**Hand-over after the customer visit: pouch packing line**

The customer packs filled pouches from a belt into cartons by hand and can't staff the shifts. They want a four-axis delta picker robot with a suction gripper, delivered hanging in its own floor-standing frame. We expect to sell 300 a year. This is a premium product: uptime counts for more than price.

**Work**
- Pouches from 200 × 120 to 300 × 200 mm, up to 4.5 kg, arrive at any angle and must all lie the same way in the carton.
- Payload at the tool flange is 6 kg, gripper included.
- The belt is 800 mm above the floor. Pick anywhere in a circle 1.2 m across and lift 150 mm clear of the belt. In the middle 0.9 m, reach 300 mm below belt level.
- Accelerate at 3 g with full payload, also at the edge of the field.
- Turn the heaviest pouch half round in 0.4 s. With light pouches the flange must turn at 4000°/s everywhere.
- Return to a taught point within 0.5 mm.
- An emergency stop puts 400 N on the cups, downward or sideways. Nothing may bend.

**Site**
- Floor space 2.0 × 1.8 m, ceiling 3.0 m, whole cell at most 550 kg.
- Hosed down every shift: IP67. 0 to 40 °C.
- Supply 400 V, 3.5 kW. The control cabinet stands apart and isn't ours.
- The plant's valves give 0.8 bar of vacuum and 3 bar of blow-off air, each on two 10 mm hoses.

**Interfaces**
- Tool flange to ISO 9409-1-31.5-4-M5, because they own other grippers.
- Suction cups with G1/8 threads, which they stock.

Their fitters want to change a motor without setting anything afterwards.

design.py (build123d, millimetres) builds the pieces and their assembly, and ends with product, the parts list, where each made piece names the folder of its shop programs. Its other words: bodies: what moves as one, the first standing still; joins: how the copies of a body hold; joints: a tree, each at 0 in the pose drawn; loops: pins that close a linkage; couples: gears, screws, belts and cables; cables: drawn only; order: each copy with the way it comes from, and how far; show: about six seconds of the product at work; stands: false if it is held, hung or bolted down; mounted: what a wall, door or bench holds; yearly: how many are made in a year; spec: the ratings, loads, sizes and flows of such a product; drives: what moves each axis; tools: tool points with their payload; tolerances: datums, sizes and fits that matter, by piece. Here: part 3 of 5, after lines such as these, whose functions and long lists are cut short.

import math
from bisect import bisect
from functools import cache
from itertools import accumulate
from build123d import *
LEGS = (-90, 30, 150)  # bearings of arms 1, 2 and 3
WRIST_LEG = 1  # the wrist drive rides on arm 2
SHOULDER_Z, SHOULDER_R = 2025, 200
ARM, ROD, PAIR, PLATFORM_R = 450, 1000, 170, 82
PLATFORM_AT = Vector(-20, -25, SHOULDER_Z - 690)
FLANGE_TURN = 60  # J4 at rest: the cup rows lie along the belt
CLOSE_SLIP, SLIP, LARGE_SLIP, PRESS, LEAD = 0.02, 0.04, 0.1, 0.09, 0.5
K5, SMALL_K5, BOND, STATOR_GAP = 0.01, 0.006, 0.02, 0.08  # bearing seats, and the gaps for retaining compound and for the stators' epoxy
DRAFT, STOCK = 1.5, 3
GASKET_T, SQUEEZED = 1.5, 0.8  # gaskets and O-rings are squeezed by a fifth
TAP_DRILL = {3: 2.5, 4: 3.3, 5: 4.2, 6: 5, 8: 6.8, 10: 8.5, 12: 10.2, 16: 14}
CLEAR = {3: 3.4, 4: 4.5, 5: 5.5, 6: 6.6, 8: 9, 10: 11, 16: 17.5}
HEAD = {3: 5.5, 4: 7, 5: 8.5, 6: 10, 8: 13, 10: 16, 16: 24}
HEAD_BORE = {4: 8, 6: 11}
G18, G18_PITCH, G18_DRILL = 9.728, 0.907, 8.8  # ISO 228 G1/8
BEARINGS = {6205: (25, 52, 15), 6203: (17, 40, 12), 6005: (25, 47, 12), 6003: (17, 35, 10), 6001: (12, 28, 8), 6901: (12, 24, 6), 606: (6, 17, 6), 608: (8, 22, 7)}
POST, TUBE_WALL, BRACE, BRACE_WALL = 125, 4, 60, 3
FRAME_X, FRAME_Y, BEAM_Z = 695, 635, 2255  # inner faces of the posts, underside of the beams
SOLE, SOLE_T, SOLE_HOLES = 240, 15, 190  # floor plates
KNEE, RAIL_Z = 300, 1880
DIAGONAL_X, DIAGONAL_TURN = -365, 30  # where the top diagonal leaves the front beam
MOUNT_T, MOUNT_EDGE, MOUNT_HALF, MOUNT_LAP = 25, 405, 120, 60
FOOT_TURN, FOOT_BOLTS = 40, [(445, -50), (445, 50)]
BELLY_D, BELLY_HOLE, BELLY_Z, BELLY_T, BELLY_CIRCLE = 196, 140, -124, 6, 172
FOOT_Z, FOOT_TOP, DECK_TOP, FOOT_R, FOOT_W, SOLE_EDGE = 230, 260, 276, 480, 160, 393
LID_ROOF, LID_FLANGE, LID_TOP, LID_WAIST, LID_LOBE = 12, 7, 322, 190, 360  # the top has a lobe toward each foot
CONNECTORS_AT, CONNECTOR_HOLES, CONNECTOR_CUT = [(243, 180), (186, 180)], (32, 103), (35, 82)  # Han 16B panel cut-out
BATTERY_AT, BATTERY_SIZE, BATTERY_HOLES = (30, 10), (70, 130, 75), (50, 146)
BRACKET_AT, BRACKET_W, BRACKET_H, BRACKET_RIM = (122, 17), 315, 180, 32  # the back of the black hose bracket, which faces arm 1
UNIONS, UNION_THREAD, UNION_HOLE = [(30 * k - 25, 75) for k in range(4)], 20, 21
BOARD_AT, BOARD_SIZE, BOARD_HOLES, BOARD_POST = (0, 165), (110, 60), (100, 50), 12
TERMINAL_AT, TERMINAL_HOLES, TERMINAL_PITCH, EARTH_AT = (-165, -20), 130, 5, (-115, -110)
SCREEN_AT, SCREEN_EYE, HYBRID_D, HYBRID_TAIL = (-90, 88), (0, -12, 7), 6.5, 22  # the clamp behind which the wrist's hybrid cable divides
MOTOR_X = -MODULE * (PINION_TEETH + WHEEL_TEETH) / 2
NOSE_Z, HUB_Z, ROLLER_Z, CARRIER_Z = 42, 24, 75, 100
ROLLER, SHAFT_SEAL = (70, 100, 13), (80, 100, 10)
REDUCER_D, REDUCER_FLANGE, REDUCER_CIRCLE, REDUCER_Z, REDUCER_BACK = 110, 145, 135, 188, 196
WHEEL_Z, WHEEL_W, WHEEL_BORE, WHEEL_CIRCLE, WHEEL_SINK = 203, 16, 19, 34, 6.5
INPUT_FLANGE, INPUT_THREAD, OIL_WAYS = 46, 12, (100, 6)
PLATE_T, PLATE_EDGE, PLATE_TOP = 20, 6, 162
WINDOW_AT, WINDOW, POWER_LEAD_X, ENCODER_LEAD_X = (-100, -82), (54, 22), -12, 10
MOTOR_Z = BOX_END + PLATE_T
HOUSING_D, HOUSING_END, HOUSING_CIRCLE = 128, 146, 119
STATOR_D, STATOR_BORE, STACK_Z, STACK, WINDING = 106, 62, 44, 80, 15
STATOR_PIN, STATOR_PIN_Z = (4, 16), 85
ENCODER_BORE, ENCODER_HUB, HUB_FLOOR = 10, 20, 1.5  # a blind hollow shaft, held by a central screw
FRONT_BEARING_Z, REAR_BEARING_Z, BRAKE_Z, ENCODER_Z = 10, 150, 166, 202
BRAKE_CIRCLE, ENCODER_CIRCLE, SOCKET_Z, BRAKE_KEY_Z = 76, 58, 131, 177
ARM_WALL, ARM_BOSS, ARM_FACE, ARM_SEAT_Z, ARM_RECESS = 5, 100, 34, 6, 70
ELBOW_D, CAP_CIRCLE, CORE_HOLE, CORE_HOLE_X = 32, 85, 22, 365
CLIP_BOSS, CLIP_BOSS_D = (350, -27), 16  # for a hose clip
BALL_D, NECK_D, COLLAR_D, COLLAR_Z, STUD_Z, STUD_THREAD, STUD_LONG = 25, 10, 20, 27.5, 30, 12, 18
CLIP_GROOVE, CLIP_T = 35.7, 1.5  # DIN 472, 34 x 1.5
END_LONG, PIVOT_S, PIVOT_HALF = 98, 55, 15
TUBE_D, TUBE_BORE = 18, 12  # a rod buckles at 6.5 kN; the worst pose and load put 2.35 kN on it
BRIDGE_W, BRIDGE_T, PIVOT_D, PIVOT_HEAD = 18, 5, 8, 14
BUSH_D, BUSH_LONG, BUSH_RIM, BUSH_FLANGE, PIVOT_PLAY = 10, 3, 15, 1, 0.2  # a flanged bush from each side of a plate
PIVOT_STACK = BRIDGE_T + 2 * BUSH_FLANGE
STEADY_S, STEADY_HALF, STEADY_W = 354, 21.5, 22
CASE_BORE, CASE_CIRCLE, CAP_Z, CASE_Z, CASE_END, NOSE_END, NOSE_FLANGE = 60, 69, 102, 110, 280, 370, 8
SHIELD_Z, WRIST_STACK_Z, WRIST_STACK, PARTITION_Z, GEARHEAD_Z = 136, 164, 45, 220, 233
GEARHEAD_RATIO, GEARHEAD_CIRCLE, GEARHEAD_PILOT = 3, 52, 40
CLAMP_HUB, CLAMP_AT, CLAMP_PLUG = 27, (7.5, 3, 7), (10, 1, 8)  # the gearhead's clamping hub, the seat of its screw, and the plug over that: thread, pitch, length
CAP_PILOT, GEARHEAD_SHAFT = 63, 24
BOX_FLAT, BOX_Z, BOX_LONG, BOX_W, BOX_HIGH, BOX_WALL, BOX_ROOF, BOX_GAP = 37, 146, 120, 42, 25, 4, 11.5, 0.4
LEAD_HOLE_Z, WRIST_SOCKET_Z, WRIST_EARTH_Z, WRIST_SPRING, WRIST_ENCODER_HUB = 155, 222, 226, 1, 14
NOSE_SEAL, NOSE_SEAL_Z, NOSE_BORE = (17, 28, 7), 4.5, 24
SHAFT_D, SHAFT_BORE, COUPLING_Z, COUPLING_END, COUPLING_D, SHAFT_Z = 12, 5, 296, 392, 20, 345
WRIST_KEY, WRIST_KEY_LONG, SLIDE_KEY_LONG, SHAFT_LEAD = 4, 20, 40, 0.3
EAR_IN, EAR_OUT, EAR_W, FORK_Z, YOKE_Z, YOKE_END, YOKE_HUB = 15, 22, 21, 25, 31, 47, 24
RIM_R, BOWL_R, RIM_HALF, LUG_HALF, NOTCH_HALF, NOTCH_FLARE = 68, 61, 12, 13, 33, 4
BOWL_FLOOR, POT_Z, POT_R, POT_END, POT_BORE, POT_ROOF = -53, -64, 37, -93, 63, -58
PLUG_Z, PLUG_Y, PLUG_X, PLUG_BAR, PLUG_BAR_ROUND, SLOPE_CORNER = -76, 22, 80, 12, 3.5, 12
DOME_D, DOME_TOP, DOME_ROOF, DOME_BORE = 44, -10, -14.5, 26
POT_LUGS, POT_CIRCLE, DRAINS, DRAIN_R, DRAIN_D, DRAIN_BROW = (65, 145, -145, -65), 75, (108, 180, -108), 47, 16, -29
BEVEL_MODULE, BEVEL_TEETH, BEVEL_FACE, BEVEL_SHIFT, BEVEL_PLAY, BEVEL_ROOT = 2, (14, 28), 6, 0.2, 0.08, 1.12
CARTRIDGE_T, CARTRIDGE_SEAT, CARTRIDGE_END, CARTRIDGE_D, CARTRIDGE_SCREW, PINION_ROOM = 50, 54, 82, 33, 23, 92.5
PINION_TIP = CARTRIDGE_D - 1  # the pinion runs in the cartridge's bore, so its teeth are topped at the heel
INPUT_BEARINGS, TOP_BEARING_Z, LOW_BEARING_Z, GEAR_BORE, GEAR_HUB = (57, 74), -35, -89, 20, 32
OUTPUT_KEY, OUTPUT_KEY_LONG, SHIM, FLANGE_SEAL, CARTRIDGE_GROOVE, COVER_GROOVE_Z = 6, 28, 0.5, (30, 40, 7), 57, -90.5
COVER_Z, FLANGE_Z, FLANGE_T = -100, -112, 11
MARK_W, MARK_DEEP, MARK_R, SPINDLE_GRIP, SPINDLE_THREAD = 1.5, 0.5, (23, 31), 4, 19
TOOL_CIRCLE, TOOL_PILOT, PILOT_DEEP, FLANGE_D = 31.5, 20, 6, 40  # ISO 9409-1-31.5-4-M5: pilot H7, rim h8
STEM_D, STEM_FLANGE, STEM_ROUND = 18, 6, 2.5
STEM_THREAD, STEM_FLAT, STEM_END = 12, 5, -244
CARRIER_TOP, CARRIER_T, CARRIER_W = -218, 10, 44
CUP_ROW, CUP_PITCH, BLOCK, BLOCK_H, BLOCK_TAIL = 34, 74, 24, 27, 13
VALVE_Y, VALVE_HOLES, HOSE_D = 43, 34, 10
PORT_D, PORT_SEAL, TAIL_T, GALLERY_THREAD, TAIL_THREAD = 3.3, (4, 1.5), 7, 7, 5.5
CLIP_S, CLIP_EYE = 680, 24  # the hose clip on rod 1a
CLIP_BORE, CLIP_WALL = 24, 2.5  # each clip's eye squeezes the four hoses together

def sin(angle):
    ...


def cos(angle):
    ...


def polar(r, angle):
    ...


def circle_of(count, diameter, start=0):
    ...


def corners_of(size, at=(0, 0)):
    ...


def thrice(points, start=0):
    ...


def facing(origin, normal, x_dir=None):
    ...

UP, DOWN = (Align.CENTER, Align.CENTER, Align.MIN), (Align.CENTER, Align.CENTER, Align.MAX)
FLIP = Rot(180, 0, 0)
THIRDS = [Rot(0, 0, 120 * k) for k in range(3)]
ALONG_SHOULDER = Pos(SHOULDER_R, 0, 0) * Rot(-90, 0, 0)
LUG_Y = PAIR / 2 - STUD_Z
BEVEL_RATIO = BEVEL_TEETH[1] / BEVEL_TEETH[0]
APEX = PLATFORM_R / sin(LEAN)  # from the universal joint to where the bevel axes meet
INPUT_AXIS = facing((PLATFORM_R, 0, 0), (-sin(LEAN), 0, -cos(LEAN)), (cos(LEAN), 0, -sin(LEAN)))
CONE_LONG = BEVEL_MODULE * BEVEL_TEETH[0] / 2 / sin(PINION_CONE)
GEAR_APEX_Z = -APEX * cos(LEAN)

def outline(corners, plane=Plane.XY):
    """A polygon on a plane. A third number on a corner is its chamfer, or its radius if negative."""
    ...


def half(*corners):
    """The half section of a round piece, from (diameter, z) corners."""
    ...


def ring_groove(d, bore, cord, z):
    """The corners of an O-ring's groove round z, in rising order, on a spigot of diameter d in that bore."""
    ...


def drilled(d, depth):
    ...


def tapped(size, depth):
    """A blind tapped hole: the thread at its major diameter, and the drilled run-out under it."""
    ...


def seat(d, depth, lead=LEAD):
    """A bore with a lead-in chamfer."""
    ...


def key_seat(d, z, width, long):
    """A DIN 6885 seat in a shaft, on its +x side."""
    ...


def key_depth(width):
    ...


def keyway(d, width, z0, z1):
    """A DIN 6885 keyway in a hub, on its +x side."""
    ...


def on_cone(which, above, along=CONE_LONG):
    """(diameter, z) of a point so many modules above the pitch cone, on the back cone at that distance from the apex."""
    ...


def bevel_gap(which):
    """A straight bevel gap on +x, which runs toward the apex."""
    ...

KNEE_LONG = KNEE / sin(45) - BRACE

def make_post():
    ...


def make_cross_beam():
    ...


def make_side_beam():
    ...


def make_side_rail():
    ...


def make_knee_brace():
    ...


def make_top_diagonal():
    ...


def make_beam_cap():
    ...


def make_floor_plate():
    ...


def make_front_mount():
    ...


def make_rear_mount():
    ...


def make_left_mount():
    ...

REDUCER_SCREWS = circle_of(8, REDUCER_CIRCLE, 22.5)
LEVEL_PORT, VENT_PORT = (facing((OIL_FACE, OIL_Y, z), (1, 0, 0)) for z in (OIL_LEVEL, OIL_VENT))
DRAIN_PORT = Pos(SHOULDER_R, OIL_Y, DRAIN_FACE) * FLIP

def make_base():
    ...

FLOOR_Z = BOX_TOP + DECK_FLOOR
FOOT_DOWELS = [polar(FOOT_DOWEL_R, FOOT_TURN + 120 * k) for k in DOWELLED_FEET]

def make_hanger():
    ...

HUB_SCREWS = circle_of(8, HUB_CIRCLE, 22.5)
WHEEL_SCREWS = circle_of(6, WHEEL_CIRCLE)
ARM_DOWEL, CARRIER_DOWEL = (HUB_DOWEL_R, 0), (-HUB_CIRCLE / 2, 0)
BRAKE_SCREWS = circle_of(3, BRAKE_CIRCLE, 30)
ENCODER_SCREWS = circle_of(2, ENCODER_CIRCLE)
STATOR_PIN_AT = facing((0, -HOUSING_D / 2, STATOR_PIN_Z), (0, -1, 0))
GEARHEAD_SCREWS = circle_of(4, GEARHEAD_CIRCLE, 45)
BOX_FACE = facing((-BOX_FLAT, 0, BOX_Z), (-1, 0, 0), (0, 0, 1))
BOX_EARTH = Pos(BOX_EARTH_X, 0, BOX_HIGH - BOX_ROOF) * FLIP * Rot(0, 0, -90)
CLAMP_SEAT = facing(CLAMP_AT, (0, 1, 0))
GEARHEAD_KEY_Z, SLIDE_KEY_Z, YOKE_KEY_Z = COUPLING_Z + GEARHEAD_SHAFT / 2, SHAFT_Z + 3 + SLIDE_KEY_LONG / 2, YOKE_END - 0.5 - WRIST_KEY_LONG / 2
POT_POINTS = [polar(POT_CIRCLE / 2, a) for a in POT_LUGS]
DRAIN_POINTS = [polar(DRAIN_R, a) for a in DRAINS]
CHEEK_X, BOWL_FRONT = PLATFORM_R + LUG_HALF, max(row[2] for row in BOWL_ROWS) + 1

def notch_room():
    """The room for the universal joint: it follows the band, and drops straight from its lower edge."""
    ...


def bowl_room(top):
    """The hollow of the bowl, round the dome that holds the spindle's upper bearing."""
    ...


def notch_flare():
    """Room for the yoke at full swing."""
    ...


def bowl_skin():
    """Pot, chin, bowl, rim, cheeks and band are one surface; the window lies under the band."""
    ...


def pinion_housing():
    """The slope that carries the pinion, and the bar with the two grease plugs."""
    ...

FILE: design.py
@cache
def platform_casting():
    """As cast, with stock on the six lugs, the cartridge seat and the underside."""
    low, lug_end = POT_END - 1, LUG_Y + 0.5
    with BuildPart() as platform:
        add(bowl_skin())
        with BuildSketch(Plane.XY.offset(-RIM_HALF)):  # the six lugs
            lug = [(RIM_R - 4, NOTCH_HALF, -6), (CHEEK_X, NOTCH_HALF, -3), (CHEEK_X, lug_end, -2), (PLATFORM_R - LUG_HALF - 2, lug_end, -6), (PLATFORM_R - LUG_HALF - 9, lug_end - 4, -10),
                   (30, lug_end - 2), (30, NOTCH_HALF - 12), (RIM_R - 7, NOTCH_HALF - 12)]
            with PolarLocations(0, 3):
                add(outline(lug))
                add(outline([(x, -y, *edge) for x, y, *edge in lug]))
        extrude(amount=2 * RIM_HALF)
        with Locations(*[(x, y, low) for x, y in POT_POINTS]):
            Cylinder(5.5, POT_Z - low + 12, align=UP)
        add(bowl_room(RIM_HALF + 1), mode=Mode.SUBTRACT)
        add(notch_room(), mode=Mode.SUBTRACT)
        add(notch_flare(), mode=Mode.SUBTRACT)
        add(pinion_housing())
        with Locations(*[(x, y, 0) for x, y in DRAIN_POINTS]):
            drilled(DRAIN_D, -POT_Z + 4)
        with Locations(*[(*polar(DRAIN_R + 4, a), DRAIN_BROW) for a in DRAINS]):  # each drain's upper edge is blunt
            drilled(DRAIN_D - 2, DRAIN_BROW - POT_Z)
        with Locations((0, 0, low)):
            Cylinder(POT_BORE / 2 - 1, POT_ROOF - 1 - low, align=UP, mode=Mode.SUBTRACT)
    return platform.part


def make_platform():
    top = BEARINGS[6003]
    with BuildPart() as platform:
        add(platform_casting())
        split(bisect_by=Plane.XY.offset(POT_END), keep=Keep.TOP)
        with Locations(*[third * facing((PLATFORM_R, side * LUG_Y, 0), (0, side, 0)) for third in THIRDS for side in (-1, 1)]):
            Cylinder(COLLAR_D / 2 + 1, 1, align=UP, mode=Mode.SUBTRACT)
            drilled(STUD_THREAD, LUG_Y - NOTCH_HALF + 1)
        with Locations(Pos(0, 0, POT_END) * FLIP):
            seat(POT_BORE, POT_ROOF - POT_END)
            with Locations(*POT_POINTS):
                tapped(4, 11)
        with Locations(Pos(0, 0, POT_ROOF) * FLIP):
            seat(top[1], TOP_BEARING_Z + top[2] + SHIM - POT_ROOF, 0.4)
            drilled(DOME_BORE, DOME_ROOF - POT_ROOF)
        with Locations(INPUT_AXIS * Pos(0, 0, CARTRIDGE_SEAT) * FLIP):
            Cylinder(CARTRIDGE_D / 2 + 2.5, 2, align=UP, mode=Mode.SUBTRACT)
            extrude(INPUT_AXIS * Pos(0, 0, CARTRIDGE_SEAT - 2) * cartridge_flange_sketch(0.5), 2, mode=Mode.SUBTRACT)
            seat(CARTRIDGE_D, PINION_ROOM - CARTRIDGE_SEAT)
            with Locations((0, -CARTRIDGE_SCREW), (0, CARTRIDGE_SCREW)):
                tapped(4, 9)
        with Locations(*[facing((PLUG_X, side * PLUG_Y, PLUG_Z), (1, 0, 0)) for side in (-1, 1)]):  # grease in and out
            Cylinder(6, 1, align=UP, mode=Mode.SUBTRACT)
            drilled(6, 10)
            drilled(TAP_DRILL[6], PLUG_X - 18)
    return platform.part


def cartridge_flange_sketch(room=0):
    with BuildSketch() as flange:
        Circle(CARTRIDGE_D / 2 + 2 + room)
        SlotCenterToCenter(2 * CARTRIDGE_SCREW, 12 + 2 * room, rotation=90)
        fillet(flange.vertices().filter_by(lambda v: abs(v.Y) < CARTRIDGE_SCREW - 1 and abs(v.X) < 8), 6)
    return flange.sketch


def make_pinion_cartridge():
    """z = 0 is the top of its flange; the larger bearing lies next to the teeth."""
    z = lambda along: along - CARTRIDGE_T
    (_, upper, width), lower, long = BEARINGS[6901], BEARINGS[6001][1], CARTRIDGE_END - CARTRIDGE_T
    with BuildPart() as cartridge:
        revolve(half((upper, 0, LEAD), (60, 0), (60, z(CARTRIDGE_SEAT)), (CARTRIDGE_D - SLIP, z(CARTRIDGE_SEAT)), *ring_groove(CARTRIDGE_D - SLIP, CARTRIDGE_D, 1.5, z(CARTRIDGE_GROOVE)),
                     (CARTRIDGE_D - SLIP, long, LEAD), (lower, long, LEAD), (lower, z(INPUT_BEARINGS[1])), (upper - 2, z(INPUT_BEARINGS[1])), (upper - 2, z(INPUT_BEARINGS[0]) + width),
                     (upper, z(INPUT_BEARINGS[0]) + width)), Axis.Z)
        extrude(cartridge_flange_sketch(), long, mode=Mode.INTERSECT)
        with Locations((0, -CARTRIDGE_SCREW, 5), (0, CARTRIDGE_SCREW, 5)):
            drilled(CLEAR[4], 5)
    return cartridge.part


def make_bevel_pinion():
    """Pinion and shaft in one; z = 0 is the apex, and the shaft runs up +z."""
    z = lambda along: APEX - along
    heel, toe = on_cone(0, -1.6), on_cone(0, 1, CONE_LONG - BEVEL_FACE)
    with BuildPart() as pinion:
        revolve(half((0, toe[1]), toe, on_cone(0, 1), heel, (15, heel[1]), (15, z(CARTRIDGE_END)), (SHAFT_D + K5, z(CARTRIDGE_END)),
                     (SHAFT_D + K5, z(YOKE_END)), (SHAFT_D - SLIP, z(YOKE_END)), (SHAFT_D - SLIP, z(FORK_Z), LEAD), (0, z(FORK_Z))), Axis.Z)
        Cylinder(PINION_TIP / 2, APEX, align=UP, mode=Mode.INTERSECT)
        key_seat(SHAFT_D, z(YOKE_KEY_Z), WRIST_KEY, WRIST_KEY_LONG)
        with PolarLocations(0, BEVEL_TEETH[0]):
            add(bevel_gap(0), mode=Mode.SUBTRACT)
    return pinion.part


def make_bevel_gear():
    """z = 0 is the apex."""
    heel, toe = on_cone(1, -1.6), on_cone(1, 1, CONE_LONG - BEVEL_FACE)
    top, low = TOP_BEARING_Z - GEAR_APEX_Z, toe[1]
    with BuildPart() as gear:
        revolve(half((GEAR_BORE, low, LEAD), toe, on_cone(1, 1), heel, (GEAR_HUB, heel[1]), (GEAR_HUB, top - 2, LEAD), (GEAR_BORE + 2.5, top - 2), (GEAR_BORE + 2.5, top), (GEAR_BORE, top)), Axis.Z)
        keyway(GEAR_BORE, OUTPUT_KEY, low, top)
        with PolarLocations(0, BEVEL_TEETH[1]):
            add(bevel_gap(1), mode=Mode.SUBTRACT)
    return gear.part


GEAR_LOW = GEAR_APEX_Z + on_cone(1, 1, CONE_LONG - BEVEL_FACE)[1]
GEAR_KEY_Z, SPINDLE_TOP = TOP_BEARING_Z - 4 - OUTPUT_KEY_LONG / 2, TOP_BEARING_Z + BEARINGS[6003][2]


def make_gearbox_cover():
    low, pilot, (_, seal, seal_w) = BEARINGS[6005], POT_BORE - 2 * SLIP, FLANGE_SEAL
    with BuildPart() as cover:
        revolve(half((seal, COVER_Z, LEAD), (POT_CIRCLE + 12, COVER_Z), (POT_CIRCLE + 12, POT_END), (pilot, POT_END), *ring_groove(pilot, POT_BORE, 1.5, COVER_GROOVE_Z), (pilot, POT_END + 6, LEAD),
                     (low[1] + 8, POT_END + 6), (low[1] + 8, LOW_BEARING_Z + low[2], 1), (low[1], LOW_BEARING_Z + low[2], LEAD), (low[1], LOW_BEARING_Z), (seal - 2, LOW_BEARING_Z),
                     (seal - 2, COVER_Z + seal_w), (seal, COVER_Z + seal_w)), Axis.Z)
        with BuildSketch(Plane.XY.offset(COVER_Z)) as plan:
            Circle(POT_R)
            with Locations(*POT_POINTS):
                Circle(5.5)
            fillet(plan.vertices().filter_by(lambda v: abs(math.hypot(v.X, v.Y) - POT_R) < 0.01 and abs(v.Y) > 1), 6)
        extrude(amount=30, mode=Mode.INTERSECT)
        with Locations((0, 0, POT_END)), Locations(*POT_POINTS):
            drilled(CLEAR[4], POT_END - COVER_Z)
        with BuildSketch(Plane.XY.offset(COVER_Z)):  # J4's zero mark
            with Locations((sum(MARK_R) / 2, 0)):
                SlotCenterToCenter(MARK_R[1] - MARK_R[0], MARK_W)
        extrude(amount=MARK_DEEP, mode=Mode.SUBTRACT)
    return cover.part


TOOL_SCREWS = circle_of(4, TOOL_CIRCLE, 45)
TOOL_DOWEL = (TOOL_CIRCLE / 2, 0)
FLANGE_MARK = facing((FLANGE_D / 2, 0, FLANGE_T - 2.5), (1, 0, 0))


def make_tool_flange():
    """ISO 9409-1-31.5-4-M5, in one with the spindle; z = 0 is the face. A screw at its top draws bearings, spacer and gear against the seal's track."""
    z = lambda height: height - FLANGE_Z
    low, top, gear, rim = BEARINGS[6005][0] + K5, BEARINGS[6003][0] + K5, GEAR_BORE - 0.02, FLANGE_D - 0.02
    step, end = z(LOW_BEARING_Z) + BEARINGS[6005][2] - 0.5, z(SPINDLE_TOP) - 0.5
    with BuildPart() as flange:
        revolve(half((0, PILOT_DEEP), (TOOL_PILOT, PILOT_DEEP), (TOOL_PILOT, 0, LEAD), (rim, 0, LEAD), (rim, FLANGE_T, LEAD), (FLANGE_SEAL[0], FLANGE_T), (FLANGE_SEAL[0], z(LOW_BEARING_Z), 1),
                     (low, z(LOW_BEARING_Z)), (low, step, LEAD), (gear, step), (gear, z(TOP_BEARING_Z) - 0.5, LEAD), (top, z(TOP_BEARING_Z) - 0.5), (top, end, LEAD), (0, end)), Axis.Z)
        key_seat(GEAR_BORE, z(GEAR_KEY_Z), OUTPUT_KEY, OUTPUT_KEY_LONG)
        with Locations((0, 0, end)):
            tapped(6, SPINDLE_THREAD)
            drilled(CLEAR[6], SPINDLE_GRIP)  # lets the screw stretch over more than its diameter
        with Locations(FLIP):
            with Locations(*TOOL_SCREWS):
                tapped(5, 7.5)
            with Locations(TOOL_DOWEL):
                drilled(5, 6)
        with Locations(FLANGE_MARK):  # its zero mark
            drilled(MARK_W, 1)
    return flange.part


def spacer(bore, outside, long):
    with BuildPart() as ring:
        revolve(half((bore, 0), (outside, 0, 0.3), (outside, long, 0.3), (bore, long)), Axis.Z)
    return ring.part


def make_flange_washer():
    return spacer(CLEAR[6], 22, 3)


def make_gear_spacer():
    return spacer(GEAR_BORE + 0.1, 29, GEAR_LOW - LOW_BEARING_Z - BEARINGS[6005][2])


def make_bearing_spacer():
    return spacer(SHAFT_D + 0.1, 15, INPUT_BEARINGS[1] - INPUT_BEARINGS[0] - BEARINGS[6901][2])


def make_seal_sleeve():
    return spacer(SHAFT_D + 0.1, 15, INPUT_BEARINGS[0] - YOKE_END)

# Gripper

def make_gripper_stem():
    """z = 0 is the face that meets the tool flange; the flat on its thread turns the carrier."""
    end, shoulder = STEM_END - FLANGE_Z, CARRIER_TOP - FLANGE_Z
    with BuildPart() as stem:
        revolve(half((0, end), (STEM_THREAD, end, 1), (STEM_THREAD, shoulder), (STEM_D, shoulder), (STEM_D, -STEM_FLANGE, -STEM_ROUND), (FLANGE_D + 1, -STEM_FLANGE, LEAD), (FLANGE_D + 1, 0, LEAD),
                     (TOOL_PILOT - SLIP, 0), (TOOL_PILOT - SLIP, 4, LEAD), (0, 4)), Axis.Z)
        with Locations((STEM_FLAT, 0, end)):
            Box(4, STEM_THREAD, shoulder - end, align=(Align.MIN, Align.CENTER, Align.MIN), mode=Mode.SUBTRACT)
        with Locations(*TOOL_SCREWS):
            drilled(CLEAR[5], STEM_FLANGE)
        with Locations(TOOL_DOWEL):
            drilled(5, STEM_FLANGE)
    return stem.part


CUPS = [(side * CUP_ROW, k * CUP_PITCH) for side in (1, -1) for k in (-1, 0, 1)]
PORTED = (0, 2)  # one cup of each vacuum circuit takes the blow-off air
BLOCK_SCREW_X, BLOCK_SCREW_Y, CARRIER_LONG = CARRIER_W / 2 - 5.5, 7.5, 2 * CUP_PITCH + BLOCK
BLOCK_SCREWS = [(math.copysign(BLOCK_SCREW_X, x), y + side * BLOCK_SCREW_Y) for x, y in CUPS for side in (-1, 1)]
VALVE_SCREWS = [(x, side * VALVE_Y) for side in (-1, 1) for x in (-VALVE_HOLES / 2, VALVE_HOLES / 2)]
PORTS = [port for side in (-1, 1) for port in (Pos(0, side * VALVE_Y, CARRIER_T), Pos(BLOCK_SCREW_X, side * CUP_PITCH) * FLIP)]  # under each valve, and over each ported block
GALLERIES = [gallery for side in (-1, 1) for gallery in ((facing((0, side * CARRIER_LONG / 2, CARRIER_T / 2), (0, side, 0)), CARRIER_LONG / 2 - VALVE_Y),
                                                         (facing((-CARRIER_W / 2, side * CUP_PITCH, CARRIER_T / 2), (-1, 0, 0)), CARRIER_W / 2 + BLOCK_SCREW_X))]  # mouth, depth
TAIL_X = BLOCK / 2 + BLOCK_TAIL - 2
TAIL_PORT, TAIL_GALLERY = Pos(BLOCK_SCREW_X - CUP_ROW, 0, -CARRIER_T), facing((-TAIL_X, 0, -CARRIER_T - TAIL_T / 2), (-1, 0, 0))


def make_carrier():
    """Two plugged galleries lead from under each blow-off valve to the tail of a cup block."""
    with BuildPart() as carrier:
        with BuildSketch():
            RectangleRounded(CARRIER_W, CARRIER_LONG, 2)
            Circle(STEM_THREAD / 2 + 0.15, mode=Mode.SUBTRACT)
            with Locations((0, STEM_FLAT + 0.15)):
                Rectangle(STEM_THREAD, 2, align=(Align.CENTER, Align.MIN))
            with Locations(*BLOCK_SCREWS, *VALVE_SCREWS):
                Circle(4 / 2, mode=Mode.SUBTRACT)
        extrude(amount=CARRIER_T)
        for mouth, depth in GALLERIES:
            with Locations(mouth):
                drilled(5, GALLERY_THREAD)
                drilled(TAP_DRILL[5], depth)
        with Locations(*PORTS):
            drilled(PORT_SEAL[0] + 2 * PORT_SEAL[1], PORT_SEAL[1] * SQUEEZED)
            drilled(PORT_D, CARRIER_T / 2)
    return carrier.part


def cup_block_corners():
    low = -CARRIER_T - TAIL_T
    return [(BLOCK / 2, 0), (-BLOCK / 2, 0), (-BLOCK / 2, -CARRIER_T), (-TAIL_X, -CARRIER_T), (-TAIL_X, low), (-BLOCK / 2, low), (-BLOCK / 2, -BLOCK_H), (BLOCK / 2, -BLOCK_H)]


def make_cup_block():
    """The cup's axis is z, and z = 0 is its top; the tail lies under the carrier."""
    with BuildPart() as block:
        extrude(outline(cup_block_corners(), Plane.XZ), BLOCK / 2, both=True)
        drilled(G18, BLOCK_H)  # ISO 228 G1/8
        with Locations(TAIL_PORT), Locations((0, -BLOCK_SCREW_Y), (0, BLOCK_SCREW_Y)):
            drilled(CLEAR[4], TAIL_T)
    return block.part


def make_ported_block():
    """A cup block whose tail leads the blow-off air into the cup."""
    with BuildPart() as block:
        add(make_cup_block())
        with Locations(TAIL_PORT):
            drilled(PORT_D, TAIL_T / 2)
        with Locations(TAIL_GALLERY):
            drilled(4, TAIL_THREAD)
            drilled(TAP_DRILL[4], TAIL_X)
    return block.part



def turned(*corners):
    with BuildPart() as part:
        revolve(half(*corners), Axis.Z)
    return part.part


def ring(bore, outside, long, z=0):
    return turned((bore, z), (outside, z), (outside, z + long), (bore, z + long))


def hexagon(across, z0, z1, mode=Mode.ADD):
    with BuildSketch(Plane.XY.offset(z0)) as plan:
        RegularPolygon(across / 2, 6, major_radius=False)
    extrude(plan.sketch, z1 - z0, mode=mode)


@cache
def make_cap_screw(d, long):  # ISO 4762
    with BuildPart() as screw:
        revolve(half((0, -long), (d, -long, 0.1 * d), (d, 0), (HEAD[d], 0), (HEAD[d], d, 0.1 * d), (0, d)), Axis.Z)
        hexagon({3: 2.5, 4: 3, 5: 4, 6: 5, 8: 6, 10: 8, 16: 14}[d], 0.45 * d, d, Mode.SUBTRACT)
    return screw.part


def make_hex_bolt(d, long, across, high):  # ISO 4017
    with BuildPart() as bolt:
        revolve(half((0, -long), (d, -long, 0.6), (d, 0), (0, 0)), Axis.Z)
        hexagon(across, 0, high)
    return bolt.part


def make_set_screw(d, long):  # ISO 4026
    with BuildPart() as screw:
        revolve(half((0, -long), (d, -long, 0.5), (d, 0), (0, 0)), Axis.Z)
        hexagon(d / 2, -d / 2, 0, Mode.SUBTRACT)
    return screw.part


def make_pivot_screw():  # M5; z = 0 is the shoulder's end, which seats on 27 mm2
    long = PIVOT_STACK + 2 * PIVOT_PLAY
    with BuildPart() as screw:
        revolve(half((0, -9.5), (5, -9.5, 0.5), (5, 0), (PIVOT_D - 0.03, 0), (PIVOT_D - 0.03, long), (PIVOT_HEAD, long), (PIVOT_HEAD, long + 1.5, 0.3),
                     (HEAD[5], long + 1.5), (HEAD[5], long + 4, 0.5), (0, long + 4)), Axis.Z)
        hexagon(3, long + 1.5, long + 4, Mode.SUBTRACT)
    return screw.part


def make_spare_pivot():  # ISO 7379, 6 x 6, M5; z = 0 is the shoulder's end. It stands free in a lower rod end, where no bridge is fitted
    with BuildPart() as screw:
        revolve(half((0, -9.5), (5, -9.5, 0.5), (5, 0), (6, 0), (6, 6), (10, 6), (10, 10.5, 0.5), (0, 10.5)), Axis.Z)
        hexagon(3, 8, 10.5, Mode.SUBTRACT)
    return screw.part


def make_breather():
    with BuildPart() as breather:
        revolve(half((0, -11), (10, -11, 0.6), (10, 0), (15, 0), (15, 10, -2), (0, 10)), Axis.Z)
        hexagon(16, 0, 5)
    return breather.part


def make_screw_plug():  # DIN 906
    d, _, long = CLAMP_PLUG
    with BuildPart() as plug:
        revolve(half((0, -long), (d, -long, 0.5), (d, 0), (0, 0)), Axis.Z)
        hexagon(5, -4, 0, Mode.SUBTRACT)
    return plug.part


def make_nut(d, across, high):
    with BuildPart() as nut:
        hexagon(across, 0, high)
        Cylinder(d / 2, high, align=UP, mode=Mode.SUBTRACT)
    return nut.part


def make_lock_nut():  # ISO 7040, M12
    with BuildPart() as nut:
        add(make_nut(STEM_THREAD, 18, 10.8))
        revolve(half((STEM_THREAD, 10.8), (16.9, 10.8), (16.9, 14.4, 1.2), (STEM_THREAD, 14.4)), Axis.Z)
    return nut.part


def make_spring_pin(d, long):  # ISO 8752
    with BuildPart() as pin:
        revolve(half((d - 2, 0), (d, 0, 0.5), (d, long, 0.5), (d - 2, long)), Axis.Z)
        Box(d, 0.6, long, align=(Align.MIN, Align.CENTER, Align.MIN), mode=Mode.SUBTRACT)
    return pin.part


def make_dowel(d, long):  # ISO 2338
    return turned((0, 0), (d, 0, 0.4), (d, long, 0.4), (0, long))


def make_diamond_pin(d, long, shank):
    """Above its shank it is relieved along x, so it only clocks a piece about the round dowel, whose distance may be 0.06 out."""
    with BuildPart() as pin:
        add(make_dowel(d - CLOSE_SLIP, long))
        with BuildSketch(Plane.XY.offset(shank)), PolarLocations(0, 2):
            add(outline([(d / 12, -d / 2), (d, -d / 2), (d, d / 2), (d / 12, d / 2), (d / 3, 0)]))
        extrude(amount=long, mode=Mode.SUBTRACT)
    return pin.part


def make_key(d, width, long):
    """DIN 6885 A, as it lies in a shaft of that diameter."""
    with BuildPart() as key:
        with BuildSketch(Plane.YZ.offset(d / 2 - key_depth(width))):
            SlotOverall(long, width, rotation=90)
        extrude(amount=width)
    return key.part


def raceway(number, play):
    """The inner ring's rim with its groove, as (diameter, z) corners."""
    bore, outside, width = BEARINGS[number]
    rim, deep = bore + 0.32 * (outside - bore) + play, 0.12 * (outside - bore)
    return (rim, 0), (rim, 0.3 * width), (rim - deep, width / 2), (rim, 0.7 * width), (rim, width)


def make_inner_ring(number):
    bore, _, width = BEARINGS[number]
    return turned((bore, 0), *raceway(number, 0), (bore, width))


def make_outer_ring(number):  # with its balls
    _, outside, width = BEARINGS[number]
    return turned((outside, 0, 0.3), (outside, width, 0.3), *raceway(number, 0.2)[::-1])


def make_lip_seal(bore, outside, width):  # DIN 3760
    wall = (outside - bore) / 2
    return turned((bore + wall / 2, 0), (outside, 0), (outside, width), (outside - wall / 2, width), (outside - wall / 2, width / 4), (bore + wall, width / 4), (bore + wall, 0.8 * width), (bore, 0.8 * width), (bore, 0.6 * width))


def make_o_ring(bore, cord):
    with BuildPart() as o_ring:
        Torus((bore + cord) / 2, cord / 2)
    return o_ring.part


def make_roller_inner():  # crossed-roller bearing RB 7013
    return turned((ROLLER[0], 0), (82, 0), (82, 3), (78, 6.5), (82, 10), (82, ROLLER[2]), (ROLLER[0], ROLLER[2]))


def make_roller_outer():  # with its rollers
    return turned((88, 0), (ROLLER[1], 0, 0.6), (ROLLER[1], ROLLER[2], 0.6), (88, ROLLER[2]), (88, 10), (82.1, 10), (78.1, 6.5), (82.1, 3), (88, 3))


CARRIER_END = 168


def make_reducer_case():
    with BuildPart() as case:
        revolve(half((90.2, 122), (REDUCER_D - 0.03, 122, 1), (REDUCER_D - 0.03, REDUCER_Z), (REDUCER_FLANGE, REDUCER_Z), (REDUCER_FLANGE, REDUCER_BACK), (64, REDUCER_BACK), (60, WHEEL_Z - 2),
                     (INPUT_FLANGE + 0.2, WHEEL_Z - 2), (INPUT_FLANGE + 0.2, REDUCER_Z), (25.2, REDUCER_Z), (25.2, CARRIER_END + 0.2), (90.2, CARRIER_END + 0.2)), Axis.Z)
        with Locations((0, 0, REDUCER_BACK)):
            with Locations(*REDUCER_SCREWS):
                drilled(CLEAR[5], REDUCER_BACK - REDUCER_Z)
            with Locations(*circle_of(4, OIL_WAYS[0])):  # the lowest oil way drains the bearing housing into the gear room, and the highest vents it
                drilled(OIL_WAYS[1], REDUCER_BACK - CARRIER_Z)
    return case.part


def make_reducer_carrier():  # with its planets
    with BuildPart() as carrier:
        revolve(half((0, CARRIER_Z), (SHAFT_SEAL[0], CARRIER_Z, LEAD), (SHAFT_SEAL[0], 123), (90, 123), (90, CARRIER_END), (14.2, CARRIER_END), (14.2, 139.8), (0, 139.8)), Axis.Z)
        with Locations(Pos(0, 0, CARRIER_Z) * FLIP):
            with Locations(*HUB_SCREWS):
                drilled(8, 20)
            with Locations(CARRIER_DOWEL):
                drilled(6, 10)
            drilled(10, 20)
    return carrier.part


def make_reducer_input():  # sun and input flange
    pilot, end = WHEEL_BORE - CLOSE_SLIP / 2, WHEEL_Z + WHEEL_W / 2
    with BuildPart() as sun:
        revolve(half((0, 140), (14, 140), (14, CARRIER_END + 0.4), (25, CARRIER_END + 0.4), (25, REDUCER_Z + 0.2), (INPUT_FLANGE, REDUCER_Z + 0.2), (INPUT_FLANGE, WHEEL_Z, LEAD),
                     (pilot, WHEEL_Z), (pilot, end, LEAD), (0, end)), Axis.Z)
        with Locations((0, 0, WHEEL_Z)), Locations(*WHEEL_SCREWS):
            drilled(6, INPUT_THREAD)
    return sun.part


def make_stator(outside, bore, stack, winding):
    """It slips into its seat, against a shoulder, and is bonded there."""
    coil, eye = outside - 7, bore + 3
    return turned((bore, 0), (eye, 0), (eye, -winding, -3), (coil, -winding, -3), (coil, 0), (outside, 0), (outside, stack), (coil, stack), (coil, stack + winding, -3), (eye, stack + winding, -3), (eye, stack), (bore, stack))


def make_shoulder_stator():
    """Also pinned against turning."""
    with BuildPart() as stator:
        add(make_stator(STATOR_D - STATOR_GAP, STATOR_BORE, STACK, WINDING))
        with Locations(Pos(0, 0, -STACK_Z) * STATOR_PIN_AT):
            drilled(*STATOR_PIN)
    return stator.part


def make_brake_body():
    long = ENCODER_Z - BRAKE_Z
    with BuildPart() as brake:
        revolve(half((28, 0), (90, 0), (90, 5), (86, 5), (86, 12), (90, 12), (90, long, 1), (28, long), (28, 11.2), (66, 11.2), (66, 4.8), (28, 4.8)), Axis.Z)
        with Locations((0, 0, long)):
            with Locations(*BRAKE_SCREWS):
                drilled(CLEAR[4], long)
            with Locations(*ENCODER_SCREWS):
                drilled(3, 8)
    return brake.part


def make_brake_disc():
    with BuildPart() as disc:
        revolve(half((15, 2), (25, 2), (25, 5), (64, 5), (64, 11), (25, 11), (25, 20), (15, 20)), Axis.Z)
        keyway(15, 5, 2, 20)
    return disc.part


def make_encoder_body(d, long, flange, screws):
    with BuildPart() as encoder:
        revolve(half((18, 0), (flange, 0), (flange, 3), (d, 3), (d, long, -3), (9, long), (9, long - 3), (d - 5, long - 3), (d - 5, 3), (18, 3)), Axis.Z)
        with Locations((0, 0, 3)), Locations(*screws):
            drilled(CLEAR[3], 3)
    return encoder.part


def make_encoder_disc(bore, d, deep, screw):
    hub, top = bore + 5, deep + HUB_FLOOR
    return turned((bore, 3.2), (hub, 3.2), (hub, deep - 3), (d, deep - 3), (d, deep - 2), (hub, deep - 2), (hub, top), (CLEAR[screw], top), (CLEAR[screw], deep), (bore, deep))


def make_motor_encoder():
    with BuildPart() as encoder:
        add(make_encoder_body(50, 28, 66, ENCODER_SCREWS))
        with Locations(facing((0, -24, 15), (0, -1, 0))):  # its socket
            Cylinder(6, 12, align=UP)
    return encoder.part


def angled_plug(d, bore, grip, high):
    """Slips over a socket on z; the lead leaves along -x."""
    with BuildPart() as plug:
        revolve(half((bore, 0), (d, 0, 0.5), (d, high, -3), (0, high), (0, grip), (bore, grip)), Axis.Z)
        with Locations(facing((0, 0, high - d / 3 - 1), (-1, 0, 0))):
            Cylinder(d / 3, d + 4, align=UP)
    return plug.part


def make_motor_socket():
    with BuildPart() as socket:
        revolve(half((10, -7), (16, -7), (16, 0), (17, 0), (17, 12), (10, 12)), Axis.Z)
        hexagon(18, 0, 4)
        Cylinder(5, 30, mode=Mode.SUBTRACT)
    return socket.part


def make_gearhead_case():
    long = CASE_END - GEARHEAD_Z
    with BuildPart() as case:
        revolve(half((CLAMP_HUB + 1, 0), (CASE_BORE - SLIP, 0, 1), (CASE_BORE - SLIP, long), (GEARHEAD_PILOT - 0.03, long), (GEARHEAD_PILOT - 0.03, long + 3), (17.2, long + 3), (17.2, 36.2), (42.2, 36.2), (42.2, 18), (16.2, 18), (16.2, 14), (CLAMP_HUB + 1, 14)), Axis.Z)
        with Locations(CLAMP_SEAT):
            Cylinder(HEAD_BORE[4] / 2, CASE_BORE / 2, align=UP, mode=Mode.SUBTRACT)
        with Locations((0, 0, long)), Locations(*GEARHEAD_SCREWS):
            drilled(4, 10)
    return case.part


def make_gearhead_input():
    """The sun with its slit clamping hub, which holds 10 N m on the motor's shaft against a peak of 2.1."""
    bore = BEARINGS[608][0] + CLOSE_SLIP
    with BuildPart() as sun:
        add(turned((bore, 1, 0.3), (CLAMP_HUB, 1), (CLAMP_HUB, 13), (16, 13), (16, 18), (12, 18), (12, 28), (0, 28), (0, 17), (bore, 17)))
        Box(CLAMP_HUB, 1, 17, align=(Align.MIN, Align.CENTER, Align.MIN), mode=Mode.SUBTRACT)
        with Locations(CLAMP_SEAT):
            Cylinder(7.5 / 2, CLAMP_HUB, align=UP, mode=Mode.SUBTRACT)
            drilled(CLEAR[4], CLAMP_AT[1])
            drilled(4, CLAMP_HUB)
    return sun.part


def make_gearhead_output():
    shoulder = COUPLING_Z - GEARHEAD_Z
    with BuildPart() as output:
        revolve(half((12.2, 18.2), (42, 18.2), (42, 36), (NOSE_SEAL[0], 36), (NOSE_SEAL[0], shoulder, 1), (SHAFT_D - BOND, shoulder), (SHAFT_D - BOND, shoulder + GEARHEAD_SHAFT, LEAD), (0, shoulder + GEARHEAD_SHAFT), (0, 28.2), (12.2, 28.2)), Axis.Z)
        key_seat(SHAFT_D, GEARHEAD_KEY_Z - GEARHEAD_Z, WRIST_KEY, WRIST_KEY_LONG)
    return output.part


def make_circlip():  # DIN 472
    with BuildPart() as clip:
        add(ring(30, CLIP_GROOVE, CLIP_T))
        with Locations((-15, 0)):
            Box(12, 7, 10, mode=Mode.SUBTRACT)
    return clip.part


def make_pivot_bush():
    return turned((PIVOT_D + 0.02, 0), (BUSH_RIM, 0), (BUSH_RIM, BUSH_FLANGE), (BUSH_D, BUSH_FLANGE), (BUSH_D, BUSH_LONG), (PIVOT_D + 0.02, BUSH_LONG))


def make_buffer(d, high, stud):
    return turned((0, -10), (stud, -10), (stud, 0), (d, 0), (d, high, -4), (0, high))


def make_core_plug():
    return turned((0, -7), (CORE_HOLE + 2, -7, 1.5), (CORE_HOLE + 2, -0.5, -1), (0, -0.5))


def make_lead_grommet():
    with BuildPart() as grommet:
        with BuildSketch():
            SlotOverall(WINDOW[0] + 1, WINDOW[1] + 1)
            for x, d in ((POWER_LEAD_X, 10), (ENCODER_LEAD_X, 6)):
                with Locations((x, 0)):
                    Circle(d / 2, mode=Mode.SUBTRACT)
        extrude(amount=PLATE_T - 6)
    return grommet.part


def make_gland(d, across, high):
    with BuildPart() as gland:
        bore = d / 2 + 1
        revolve(half((bore, -8), (d, -8), (d, 5.5), (across + 2, 5.5), (across + 2, high - 5), (d, high), (bore, high)), Axis.Z)
        hexagon(across, 0, 3.5)
        Cylinder(bore / 2, 20, mode=Mode.SUBTRACT)
    return gland.part


LATCH_PIVOT, LATCH_PIN, HOOD_Z, HOOD_ENTRY = (20, 15), (31, 38), 29, (56, 32)  # y and z


def make_connector_base():  # Han 16B bulkhead housing with its insert
    with BuildPart() as base:
        with BuildSketch():
            RectangleRounded(43, 113, 5)
        extrude(amount=4)
        with BuildSketch():
            RectangleRounded(41, 92, 5)
        extrude(amount=HOOD_Z)
        with Locations(*[(0, side * LATCH_PIVOT[0], LATCH_PIVOT[1]) for side in (-1, 1)]):
            Cylinder(3, 53, rotation=(0, 90, 0))
        with Locations((0, 0, 4)), Locations(*corners_of(CONNECTOR_HOLES)):
            drilled(CLEAR[4], 4)
    return base.part


def make_connector_hood():
    with BuildPart() as hood:
        extrude(outline([(-45, 0), (45, 0), (45, 52, -10), (-16, 52, -24), (-45, 26, -14)], Plane.YZ), 20, both=True)
        fillet(hood.edges().filter_by(Axis.X, reverse=True).filter_by(lambda edge: edge.center().Z > 1), 5)
        with BuildSketch():
            RectangleRounded(43, 93, 6)
        extrude(amount=14)
        with Locations(*[(0, side * LATCH_PIN[0], LATCH_PIN[1] - HOOD_Z) for side in (-1, 1)]):
            Cylinder(3, 53, rotation=(0, 90, 0))
        with Locations(facing((0, *HOOD_ENTRY), (0, 1, 0))):
            Cylinder(12, 16, align=DOWN)
    return hood.part


def make_connector_latch():
    """A lever that turns on the base's pins and hooks over the hood's, at the connector's +y end."""
    with BuildPart() as latch:
        with BuildSketch(Plane.YZ):
            add(outline([(10, 8, -5), (28, 8, -5), (42, 26, -10), (69, 30, -4), (69, 43, -4), (23, 47, -6)]))
            with Locations(LATCH_PIVOT, LATCH_PIN):
                Circle(3, mode=Mode.SUBTRACT)
        extrude(amount=25.5, both=True)
        with BuildSketch():
            RectangleRounded(44, 124, 4)
        extrude(amount=60, mode=Mode.SUBTRACT)
    return latch.part


def make_connector_gland():
    with BuildPart() as gland:
        revolve(half((14, 0), (22, 0), (22, 10), (25, 10), (25, 22), (19, 29), (14, 29)), Axis.Z)
        hexagon(24, 0, 5)
        hexagon(26, 11, 20)
        Cylinder(7, 29, align=UP, mode=Mode.SUBTRACT)
    return gland.part


def make_battery_case():
    with BuildPart() as case:
        with BuildSketch():
            RectangleRounded(BATTERY_SIZE[0], BATTERY_HOLES[1] + 14, 5)
        extrude(amount=4)
        with BuildSketch():
            RectangleRounded(*BATTERY_SIZE[:2], 6)
        extrude(amount=BATTERY_SIZE[2])
        with Locations((0, 0, 4)), Locations(*corners_of(BATTERY_HOLES)):
            drilled(CLEAR[4], 4)
    return case.part


def make_bulkhead_union():  # z = 0 is the face that bears on the bracket
    with BuildPart() as union:
        revolve(half((0, -26), (17, -26), (17, -22), (UNION_THREAD, -22, 0.7), (UNION_THREAD, 0), (18, 0), (18, 14), (14, 14), (14, 16), (17, 16), (17, 18), (0, 18)), Axis.Z)
        hexagon(24, 0, 7)
        with Locations(Pos(0, 0, 18), Pos(0, 0, -26) * FLIP):
            drilled(HOSE_D, 16)
            drilled(7.5, 22)
    return union.part


def make_terminal_strip():
    with BuildPart() as strip:
        Box(30, TERMINAL_HOLES + 14, 6, align=UP)
        with GridLocations(0, TERMINAL_PITCH, 1, 24):
            Box(30, TERMINAL_PITCH - 0.4, 24, align=UP)
        with Locations((0, -TERMINAL_HOLES / 2, 6), (0, TERMINAL_HOLES / 2, 6)):
            drilled(CLEAR[4], 6)
    return strip.part


def make_earth_lug():  # DIN 46234
    with BuildPart() as lug:
        Cylinder(4, 1, align=UP)
        Box(4, 16, 1, align=(Align.CENTER, Align.MIN, Align.MIN))
        with Locations(facing((0, 9, 2.5), (0, 1, 0))):
            Cylinder(2.4, 7, align=UP)
        with Locations((0, 0, 1)):
            drilled(4.3, 1)
    return lug.part


def make_screen_clamp():
    """Its foot lies on z = 0 round the screw; the cable runs along x through its eye."""
    _, y, z = SCREEN_EYE
    with BuildPart() as clamp:
        with BuildSketch(Plane.YZ):
            add(outline([(6, 0), (6, 2), (y + 6, 2), (y + 6, z + 6, -5), (y - 6, z + 6, -5), (y - 6, 0)]))
            with Locations((y, z)):
                Circle(HYBRID_D / 2, mode=Mode.SUBTRACT)
        extrude(amount=8, both=True)
        with Locations((0, 0, 2)):
            drilled(CLEAR[4], 2)
    return clamp.part


def make_board_post():
    with BuildPart() as post:
        hexagon(5.5, 0, BOARD_POST)
        Cylinder(3 / 2, 6, align=DOWN)
        with Locations((0, 0, BOARD_POST)):
            drilled(3, 7)
    return post.part


def make_hose_clip():
    with BuildPart() as clip:
        with BuildSketch():
            for x, bore in ((0, TUBE_D), (CLIP_EYE, CLIP_BORE)):
                with Locations((x, 0)):
                    Circle(bore / 2 + CLIP_WALL)
                    Circle(bore / 2, mode=Mode.SUBTRACT)
        extrude(amount=12)
    return clip.part


def make_arm_clip():
    """Its foot lies on z = 0 round the screw; the hoses run along y through its eye."""
    eye = (-CLIP_EYE, CLIP_BORE / 2 + CLIP_WALL)
    with BuildPart() as clip:
        with BuildSketch(Plane.XZ):
            add(outline([(eye[0], 0), (7, 0), (7, CLIP_WALL), (eye[0], CLIP_WALL)]))
            with Locations(eye):
                Circle(eye[1] + 0.1)
                Circle(CLIP_BORE / 2, mode=Mode.SUBTRACT)
        extrude(amount=7, both=True)
        with Locations((0, 0, CLIP_WALL)):
            drilled(CLEAR[5], CLIP_WALL)
    return clip.part


def make_hose_fitting():
    with BuildPart() as fitting:
        revolve(half((6, -7), (G18, -7), (G18, 0), (15, 0), (15, 14), (13, 14), (13, 16), (16, 16), (16, 18), (HOSE_D, 18), (HOSE_D, 4), (6, 4)), Axis.Z)
        hexagon(16, 0, 9)
        with Locations((0, 0, 18)):
            drilled(HOSE_D, 14)
            drilled(6, 25)
    return fitting.part


def make_cup_fitting():
    with BuildPart() as fitting:
        hexagon(21, -7, 0)
        revolve(half((6, -11), (16, -11), (16, 0), (G18, 0), (G18, 7), (6, 7)), Axis.Z)
        Cylinder(3, 30, mode=Mode.SUBTRACT)
    return fitting.part


def make_cup_bellows():
    folds = [corner for k in range(3) for corner in ((27, -10.5 - 8 * k, -1.5), (20, -14.5 - 8 * k))]
    return turned((16, -7), (22, -7), *folds, (20, -33), (16, -33))


def make_cup_lip():
    return turned((12, -29), (16, -29), (16, -33), (25, -33), (33, -40), (33, -42), (31, -42), (22, -35.5), (12, -35.5))


def make_blow_off_valve():
    with BuildPart() as valve:
        Box(VALVE_HOLES + 9, 32, 14, align=UP)
        ribs = [(d, 20 + 7 * k + dz) for k in range(3) for d, dz in ((26, 0), (28, 1), (28, 5), (26, 6))]
        revolve(half((0, 14), (26, 14), *ribs, (26, 46, 3), (16, 46), (16, 62), (0, 62)), Axis.Z)
        with Locations((0, 0, 62)):
            drilled(HOSE_D, 12)
            drilled(PORT_D, 62)
        with Locations((-VALVE_HOLES / 2, 0, 14), (VALVE_HOLES / 2, 0, 14)):
            Cylinder(4, 40, align=UP, mode=Mode.SUBTRACT)
            drilled(CLEAR[4], 14)
    return valve.part


def push_in_branch(ports):
    """A moulded body with a push-in port at each (mouth, direction, length)."""
    with BuildPart() as branch:
        for mouth, way, long in ports:
            with Locations(facing(mouth, way)):
                add(turned((0, -long), (18, -long, 1), (18, -4), (14, -4), (14, -2), (17, -2), (17, 0), (0, 0)))
        for mouth, way, long in ports:
            with Locations(facing(mouth, way)):
                drilled(HOSE_D, 12)
                drilled(7, long - 3)
    return branch.part


def make_y_branch():
    return push_in_branch([((0, 0, 0), (0, 0, -1), 28), ((0, 17, 0), (0, 0, -1), 28), ((0, 7, 52), (0, 0, 1), 30)])


def make_cross_branch():
    return push_in_branch([((0, 0, 0), (0, 0, -1), 27), ((0, -27, 24), (0, -1, 0), 28), ((0, 27, 24), (0, 1, 0), 28), ((0, 0, 48), (0, 0, 1), 27)])


def make_tee_branch():
    return push_in_branch([((0, 0, 0), (0, 0, -1), 27), ((0, -27, 24), (0, -1, 0), 28), ((0, 27, 24), (0, 1, 0), 28)])


RISER_UP, RISER_BEND, RISER_R = 42, 22, 40


def make_bent_hose():
    with BuildPart() as hose:
        with BuildLine(Plane.YZ) as path:
            Line((0, 0), (0, RISER_UP))
            JernArc((0, RISER_UP), (0, 1), RISER_R, RISER_BEND)
            PolarLine((-RISER_R * (1 - cos(RISER_BEND)), RISER_UP + RISER_R * sin(RISER_BEND)), 24, 90 + RISER_BEND)
        with BuildSketch():
            Circle(HOSE_D / 2)
            Circle(6.5 / 2, mode=Mode.SUBTRACT)
        sweep(path=path.line)
    return hose.part



def leg_frame(i):
    return Pos(0, 0, SHOULDER_Z) * Rot(0, 0, LEGS[i])


def spot(place, *point):
    return (place * Pos(*point)).position


def aim(place, *way):
    return (spot(place, *way) - place.position).normalized()


def shoulder_angle(i, platform=PLATFORM_AT):
    """The angle at which the rods reach the platform."""
    to = spot(leg_frame(i).inverse(), *platform) + Vector(PLATFORM_R - SHOULDER_R, 0, 0)
    return math.degrees(math.atan2(-to.Z, to.X) - math.acos((ARM ** 2 + to.length ** 2 - ROD ** 2) / (2 * ARM * math.hypot(to.X, to.Z))))


ANGLES = [shoulder_angle(i) for i in range(3)]
BASE = Pos(0, 0, SHOULDER_Z)
DRIVES = [leg_frame(i) * ALONG_SHOULDER for i in range(3)]
ARMS = [drive * Rot(0, 0, angle) for drive, angle in zip(DRIVES, ANGLES)]
MOTORS = [drive * Pos(MOTOR_X, 0, MOTOR_Z) for drive in DRIVES]
ACROSS = [aim(drive, 0, 0, 1) for drive in DRIVES]  # along each ball line
ELBOWS = [spot(arm, ARM, 0, 0) for arm in ARMS]
ANKLES = [PLATFORM_AT + Vector(*polar(PLATFORM_R, turn)) for turn in LEGS]
DOWNWARD = [(ankle - elbow).normalized() for elbow, ankle in zip(ELBOWS, ANKLES)]  # along each pair of rods
OUTWARD = [down.cross(across).normalized() for down, across in zip(DOWNWARD, ACROSS)]  # square to its plane
SIDES = [(i, side) for i in range(3) for side in (-1, 1)]
RODS = [facing(ELBOWS[i] + ACROSS[i] * side * PAIR / 2, DOWNWARD[i], OUTWARD[i]) for i, side in SIDES]
BALLS = [(i, side, centre + ACROSS[i] * side * PAIR / 2, DOWNWARD[i] * way) for i, side in SIDES for centre, way in ((ELBOWS[i], 1), (ANKLES[i], -1))]
SOCKETS = [facing(ball, OUTWARD[i].cross(DOWNWARD[i]) * -side, along) for i, side, ball, along in BALLS]
STUDS = [facing(ball, ACROSS[i] * -side, (0, 0, 1)) for i, side, ball, _ in BALLS]
SHANKS = [facing(ball, along, OUTWARD[i]) for i, _, ball, along in BALLS]


def pivots(i, along, off, across):
    """Pivot faces on both sides of a rod pair, so far down the rods and off their plane."""
    return [facing(ELBOWS[i] + DOWNWARD[i] * along + ACROSS[i] * k * PAIR / 2 + OUTWARD[i] * side * off, OUTWARD[i] * side, ACROSS[i]) for side in (1, -1) for k in across]


PLAIN_LEGS = [i for i in range(3) if i != WRIST_LEG]
BRIDGE_PIVOTS = [p for i in range(3) for p in pivots(i, PIVOT_S, PIVOT_HALF, (-1, 1))]
STEADY_PIVOTS = pivots(WRIST_LEG, STEADY_S, STEADY_HALF, (-1, 1))
CASE_PIVOTS = pivots(WRIST_LEG, PIVOT_S, PIVOT_HALF, (0,)) + pivots(WRIST_LEG, STEADY_S, STEADY_HALF, (0,))
SPARE_PIVOTS = [p for i in range(3) for p in pivots(i, ROD - PIVOT_S, PIVOT_HALF, (-1, 1))]
BUSHED_PIVOTS = BRIDGE_PIVOTS + STEADY_PIVOTS + CASE_PIVOTS
PLATE_OFF = Pos(0, 0, PIVOT_PLAY + BUSH_FLANGE)
WRIST = facing(ELBOWS[WRIST_LEG], DOWNWARD[WRIST_LEG], OUTWARD[WRIST_LEG])
BOX_SEAT = WRIST * BOX_FACE
WRIST_SOCKET = BOX_SEAT * Pos(WRIST_SOCKET_Z - BOX_Z, 0, BOX_HIGH) * Rot(0, 0, 180)
PLATFORM = Pos(PLATFORM_AT) * Rot(0, 0, LEGS[WRIST_LEG])
SPINDLE = PLATFORM * Rot(0, 0, FLANGE_TURN)
INPUT = PLATFORM * INPUT_AXIS
LOW_YOKE = INPUT * Rot(0, 0, FLANGE_TURN * BEVEL_RATIO - 90)
LOW_EARS = aim(LOW_YOKE, 1, 0, 0)
HIGH_EARS = DOWNWARD[WRIST_LEG].cross(LOW_EARS).normalized()
SHAFT = facing(ELBOWS[WRIST_LEG], DOWNWARD[WRIST_LEG], HIGH_EARS)
HIGH_YOKE = SHAFT * Pos(0, 0, ROD) * FLIP
CROSS = facing(ANKLES[WRIST_LEG], LOW_EARS.cross(HIGH_EARS), LOW_EARS)
EARS = [yoke * facing((side * EAR_OUT, 0, 0), (-side, 0, 0)) for yoke in (HIGH_YOKE, LOW_YOKE) for side in (1, -1)]
GRIPPER = Pos(PLATFORM_AT) * Pos(0, 0, CARRIER_TOP)
BLOCKS = [GRIPPER * Pos(x, y) * Rot(0, 0, 0 if x > 0 else 180) for x, y in CUPS]
Y_BRANCH = GRIPPER * Pos(*CUPS[0], 4) * Pos(0, -RISER_R, RISER_UP) * Rot(RISER_BEND, 0, 0) * Pos(0, RISER_R, 12)
CROSS_BRANCH, TEE = (GRIPPER * Pos(*CUPS[k], 39) for k in (1, 4))
CARRIER = GRIPPER * Pos(0, 0, -CARRIER_T)
FIRST_LEG = leg_frame(0)
POSTS = [(i * (FRAME_X + POST / 2), j * (FRAME_Y + POST / 2)) for j in (-1, 1) for i in (-1, 1)]
BEAM_MID = BEAM_Z + POST / 2
KNEES = [facing((math.copysign(FRAME_X - KNEE_LONG / 2 * sin(45), x), y, BEAM_Z - KNEE_LONG / 2 * sin(45)), (-math.copysign(1, x), 0, 1), (math.copysign(1, x), 0, 1)) for x, y in POSTS]
MOTOR_SOCKETS = [motor * facing((0, 2 - HOUSING_D / 2, SOCKET_Z), (0, -1, 0), (0, 0, 1)) for motor in MOTORS]
ENCODER_SOCKETS = [motor * facing((0, -29, ENCODER_Z + 15), (0, -1, 0), (1, 0, 0)) for motor in MOTORS]
HOSE_CLIP = RODS[0] * Pos(0, 0, CLIP_S) * Rot(0, 0, 20)
ARM_CLIP = ARMS[0] * Pos(*CLIP_BOSS, ARM_FACE)
BRACKET = FIRST_LEG * facing((*BRACKET_AT, LID_TOP), (1, 0, 0), (0, 1, 0))
CONNECTORS = [FIRST_LEG * Pos(*place, LID_TOP) for place in CONNECTORS_AT]
BELLY = BASE * Pos(0, 0, BELLY_Z) * FLIP
EARTHS = [FIRST_LEG * Pos(*EARTH_AT, FLOOR_Z + STOCK), BOX_SEAT * Pos(WRIST_EARTH_Z - BOX_Z, 0) * Rot(0, 0, -90), BOX_SEAT * BOX_EARTH]
SCREEN_CLAMP = FIRST_LEG * Pos(*SCREEN_AT, FLOOR_Z + STOCK)
OIL_PORTS = [leg_frame(i) * port for i in range(3) for port in (LEVEL_PORT, DRAIN_PORT)]
VENT_PORTS = [leg_frame(i) * VENT_PORT for i in range(3)]
GREASE_PORTS = [PLATFORM * facing((PLUG_X, side * PLUG_Y, PLUG_Z), (1, 0, 0)) for side in (-1, 1)]

def at(places, z=0, points=((0, 0),), flip=False):
    """Each of the points at height z, on each of the places."""
    places = places if isinstance(places, list) else [places]
    return [place * Pos(x, y, z) * (FLIP if flip else Location()) for place in places for x, y in points]


def second(places, z, pair):
    """The second point of a pair on each of the places, with x pointing away from the first."""
    (x0, y0), (x1, y1) = pair
    return [place * Rot(0, 0, math.degrees(math.atan2(y1 - y0, x1 - x0))) for place in at(places, z, pair[1:])]


def copies(piece, places):
    return [place * piece for place in places]


if __name__ == "__main__":
    pivot_screw, pivot_bush, wrist_key = make_pivot_screw(), make_pivot_bush(), make_key(SHAFT_D, WRIST_KEY, WRIST_KEY_LONG)
    assembly = Compound(children=[
        *copies(make_floor_plate(), at(Location(), 0, POSTS)),  # Floor plate
        *copies(make_post(), at(Location(), SOLE_T, POSTS)),  # Post
        *copies(make_cross_beam(), [facing((0, y, BEAM_MID), (1, 0, 0), (0, 0, 1)) for _, y in POSTS[::2]]),  # Cross beam
        *copies(make_beam_cap(), [facing((math.copysign(FRAME_X + POST - TUBE_WALL, x), y, BEAM_MID), (x, 0, 0), (0, 0, 1)) for x, y in POSTS]),  # Beam cap
        *copies(make_side_beam(), [facing((x, 0, BEAM_MID), (0, 1, 0), (0, 0, 1)) for x, _ in POSTS[:2]]),  # Side beam
        facing((-FRAME_X - BRACE / 2 - 8, 0, RAIL_Z), (0, 1, 0), (0, 0, 1)) * make_side_rail(),  # Side rail-1
        *copies(make_knee_brace(), KNEES),  # Knee brace
        Pos(DIAGONAL_X, -FRAME_Y, BEAM_MID) * Rot(0, 0, DIAGONAL_TURN) * Rot(-90, 0, 0) * make_top_diagonal(),  # Top diagonal-1
        Pos(0, 0, BEAM_Z - MOUNT_T) * make_front_mount(),  # Front mount-1
        Pos(0, 0, BEAM_Z - MOUNT_T) * make_rear_mount(),  # Rear mount-1
        Pos(0, 0, BEAM_Z - MOUNT_T) * make_left_mount(),  # Left mount-1
        *copies(make_cap_screw(16, 55), at(FIRST_LEG, FOOT_Z - MOUNT_T, thrice(FOOT_BOLTS, FOOT_TURN), True)),  # Foot bolt
        *copies(make_dowel(10, 40), at(FIRST_LEG, FOOT_Z - 22, FOOT_DOWELS)),  # Foot dowel
        FIRST_LEG * make_hanger(),  # Hanger-1
        FIRST_LEG * make_base(),  # Base-1
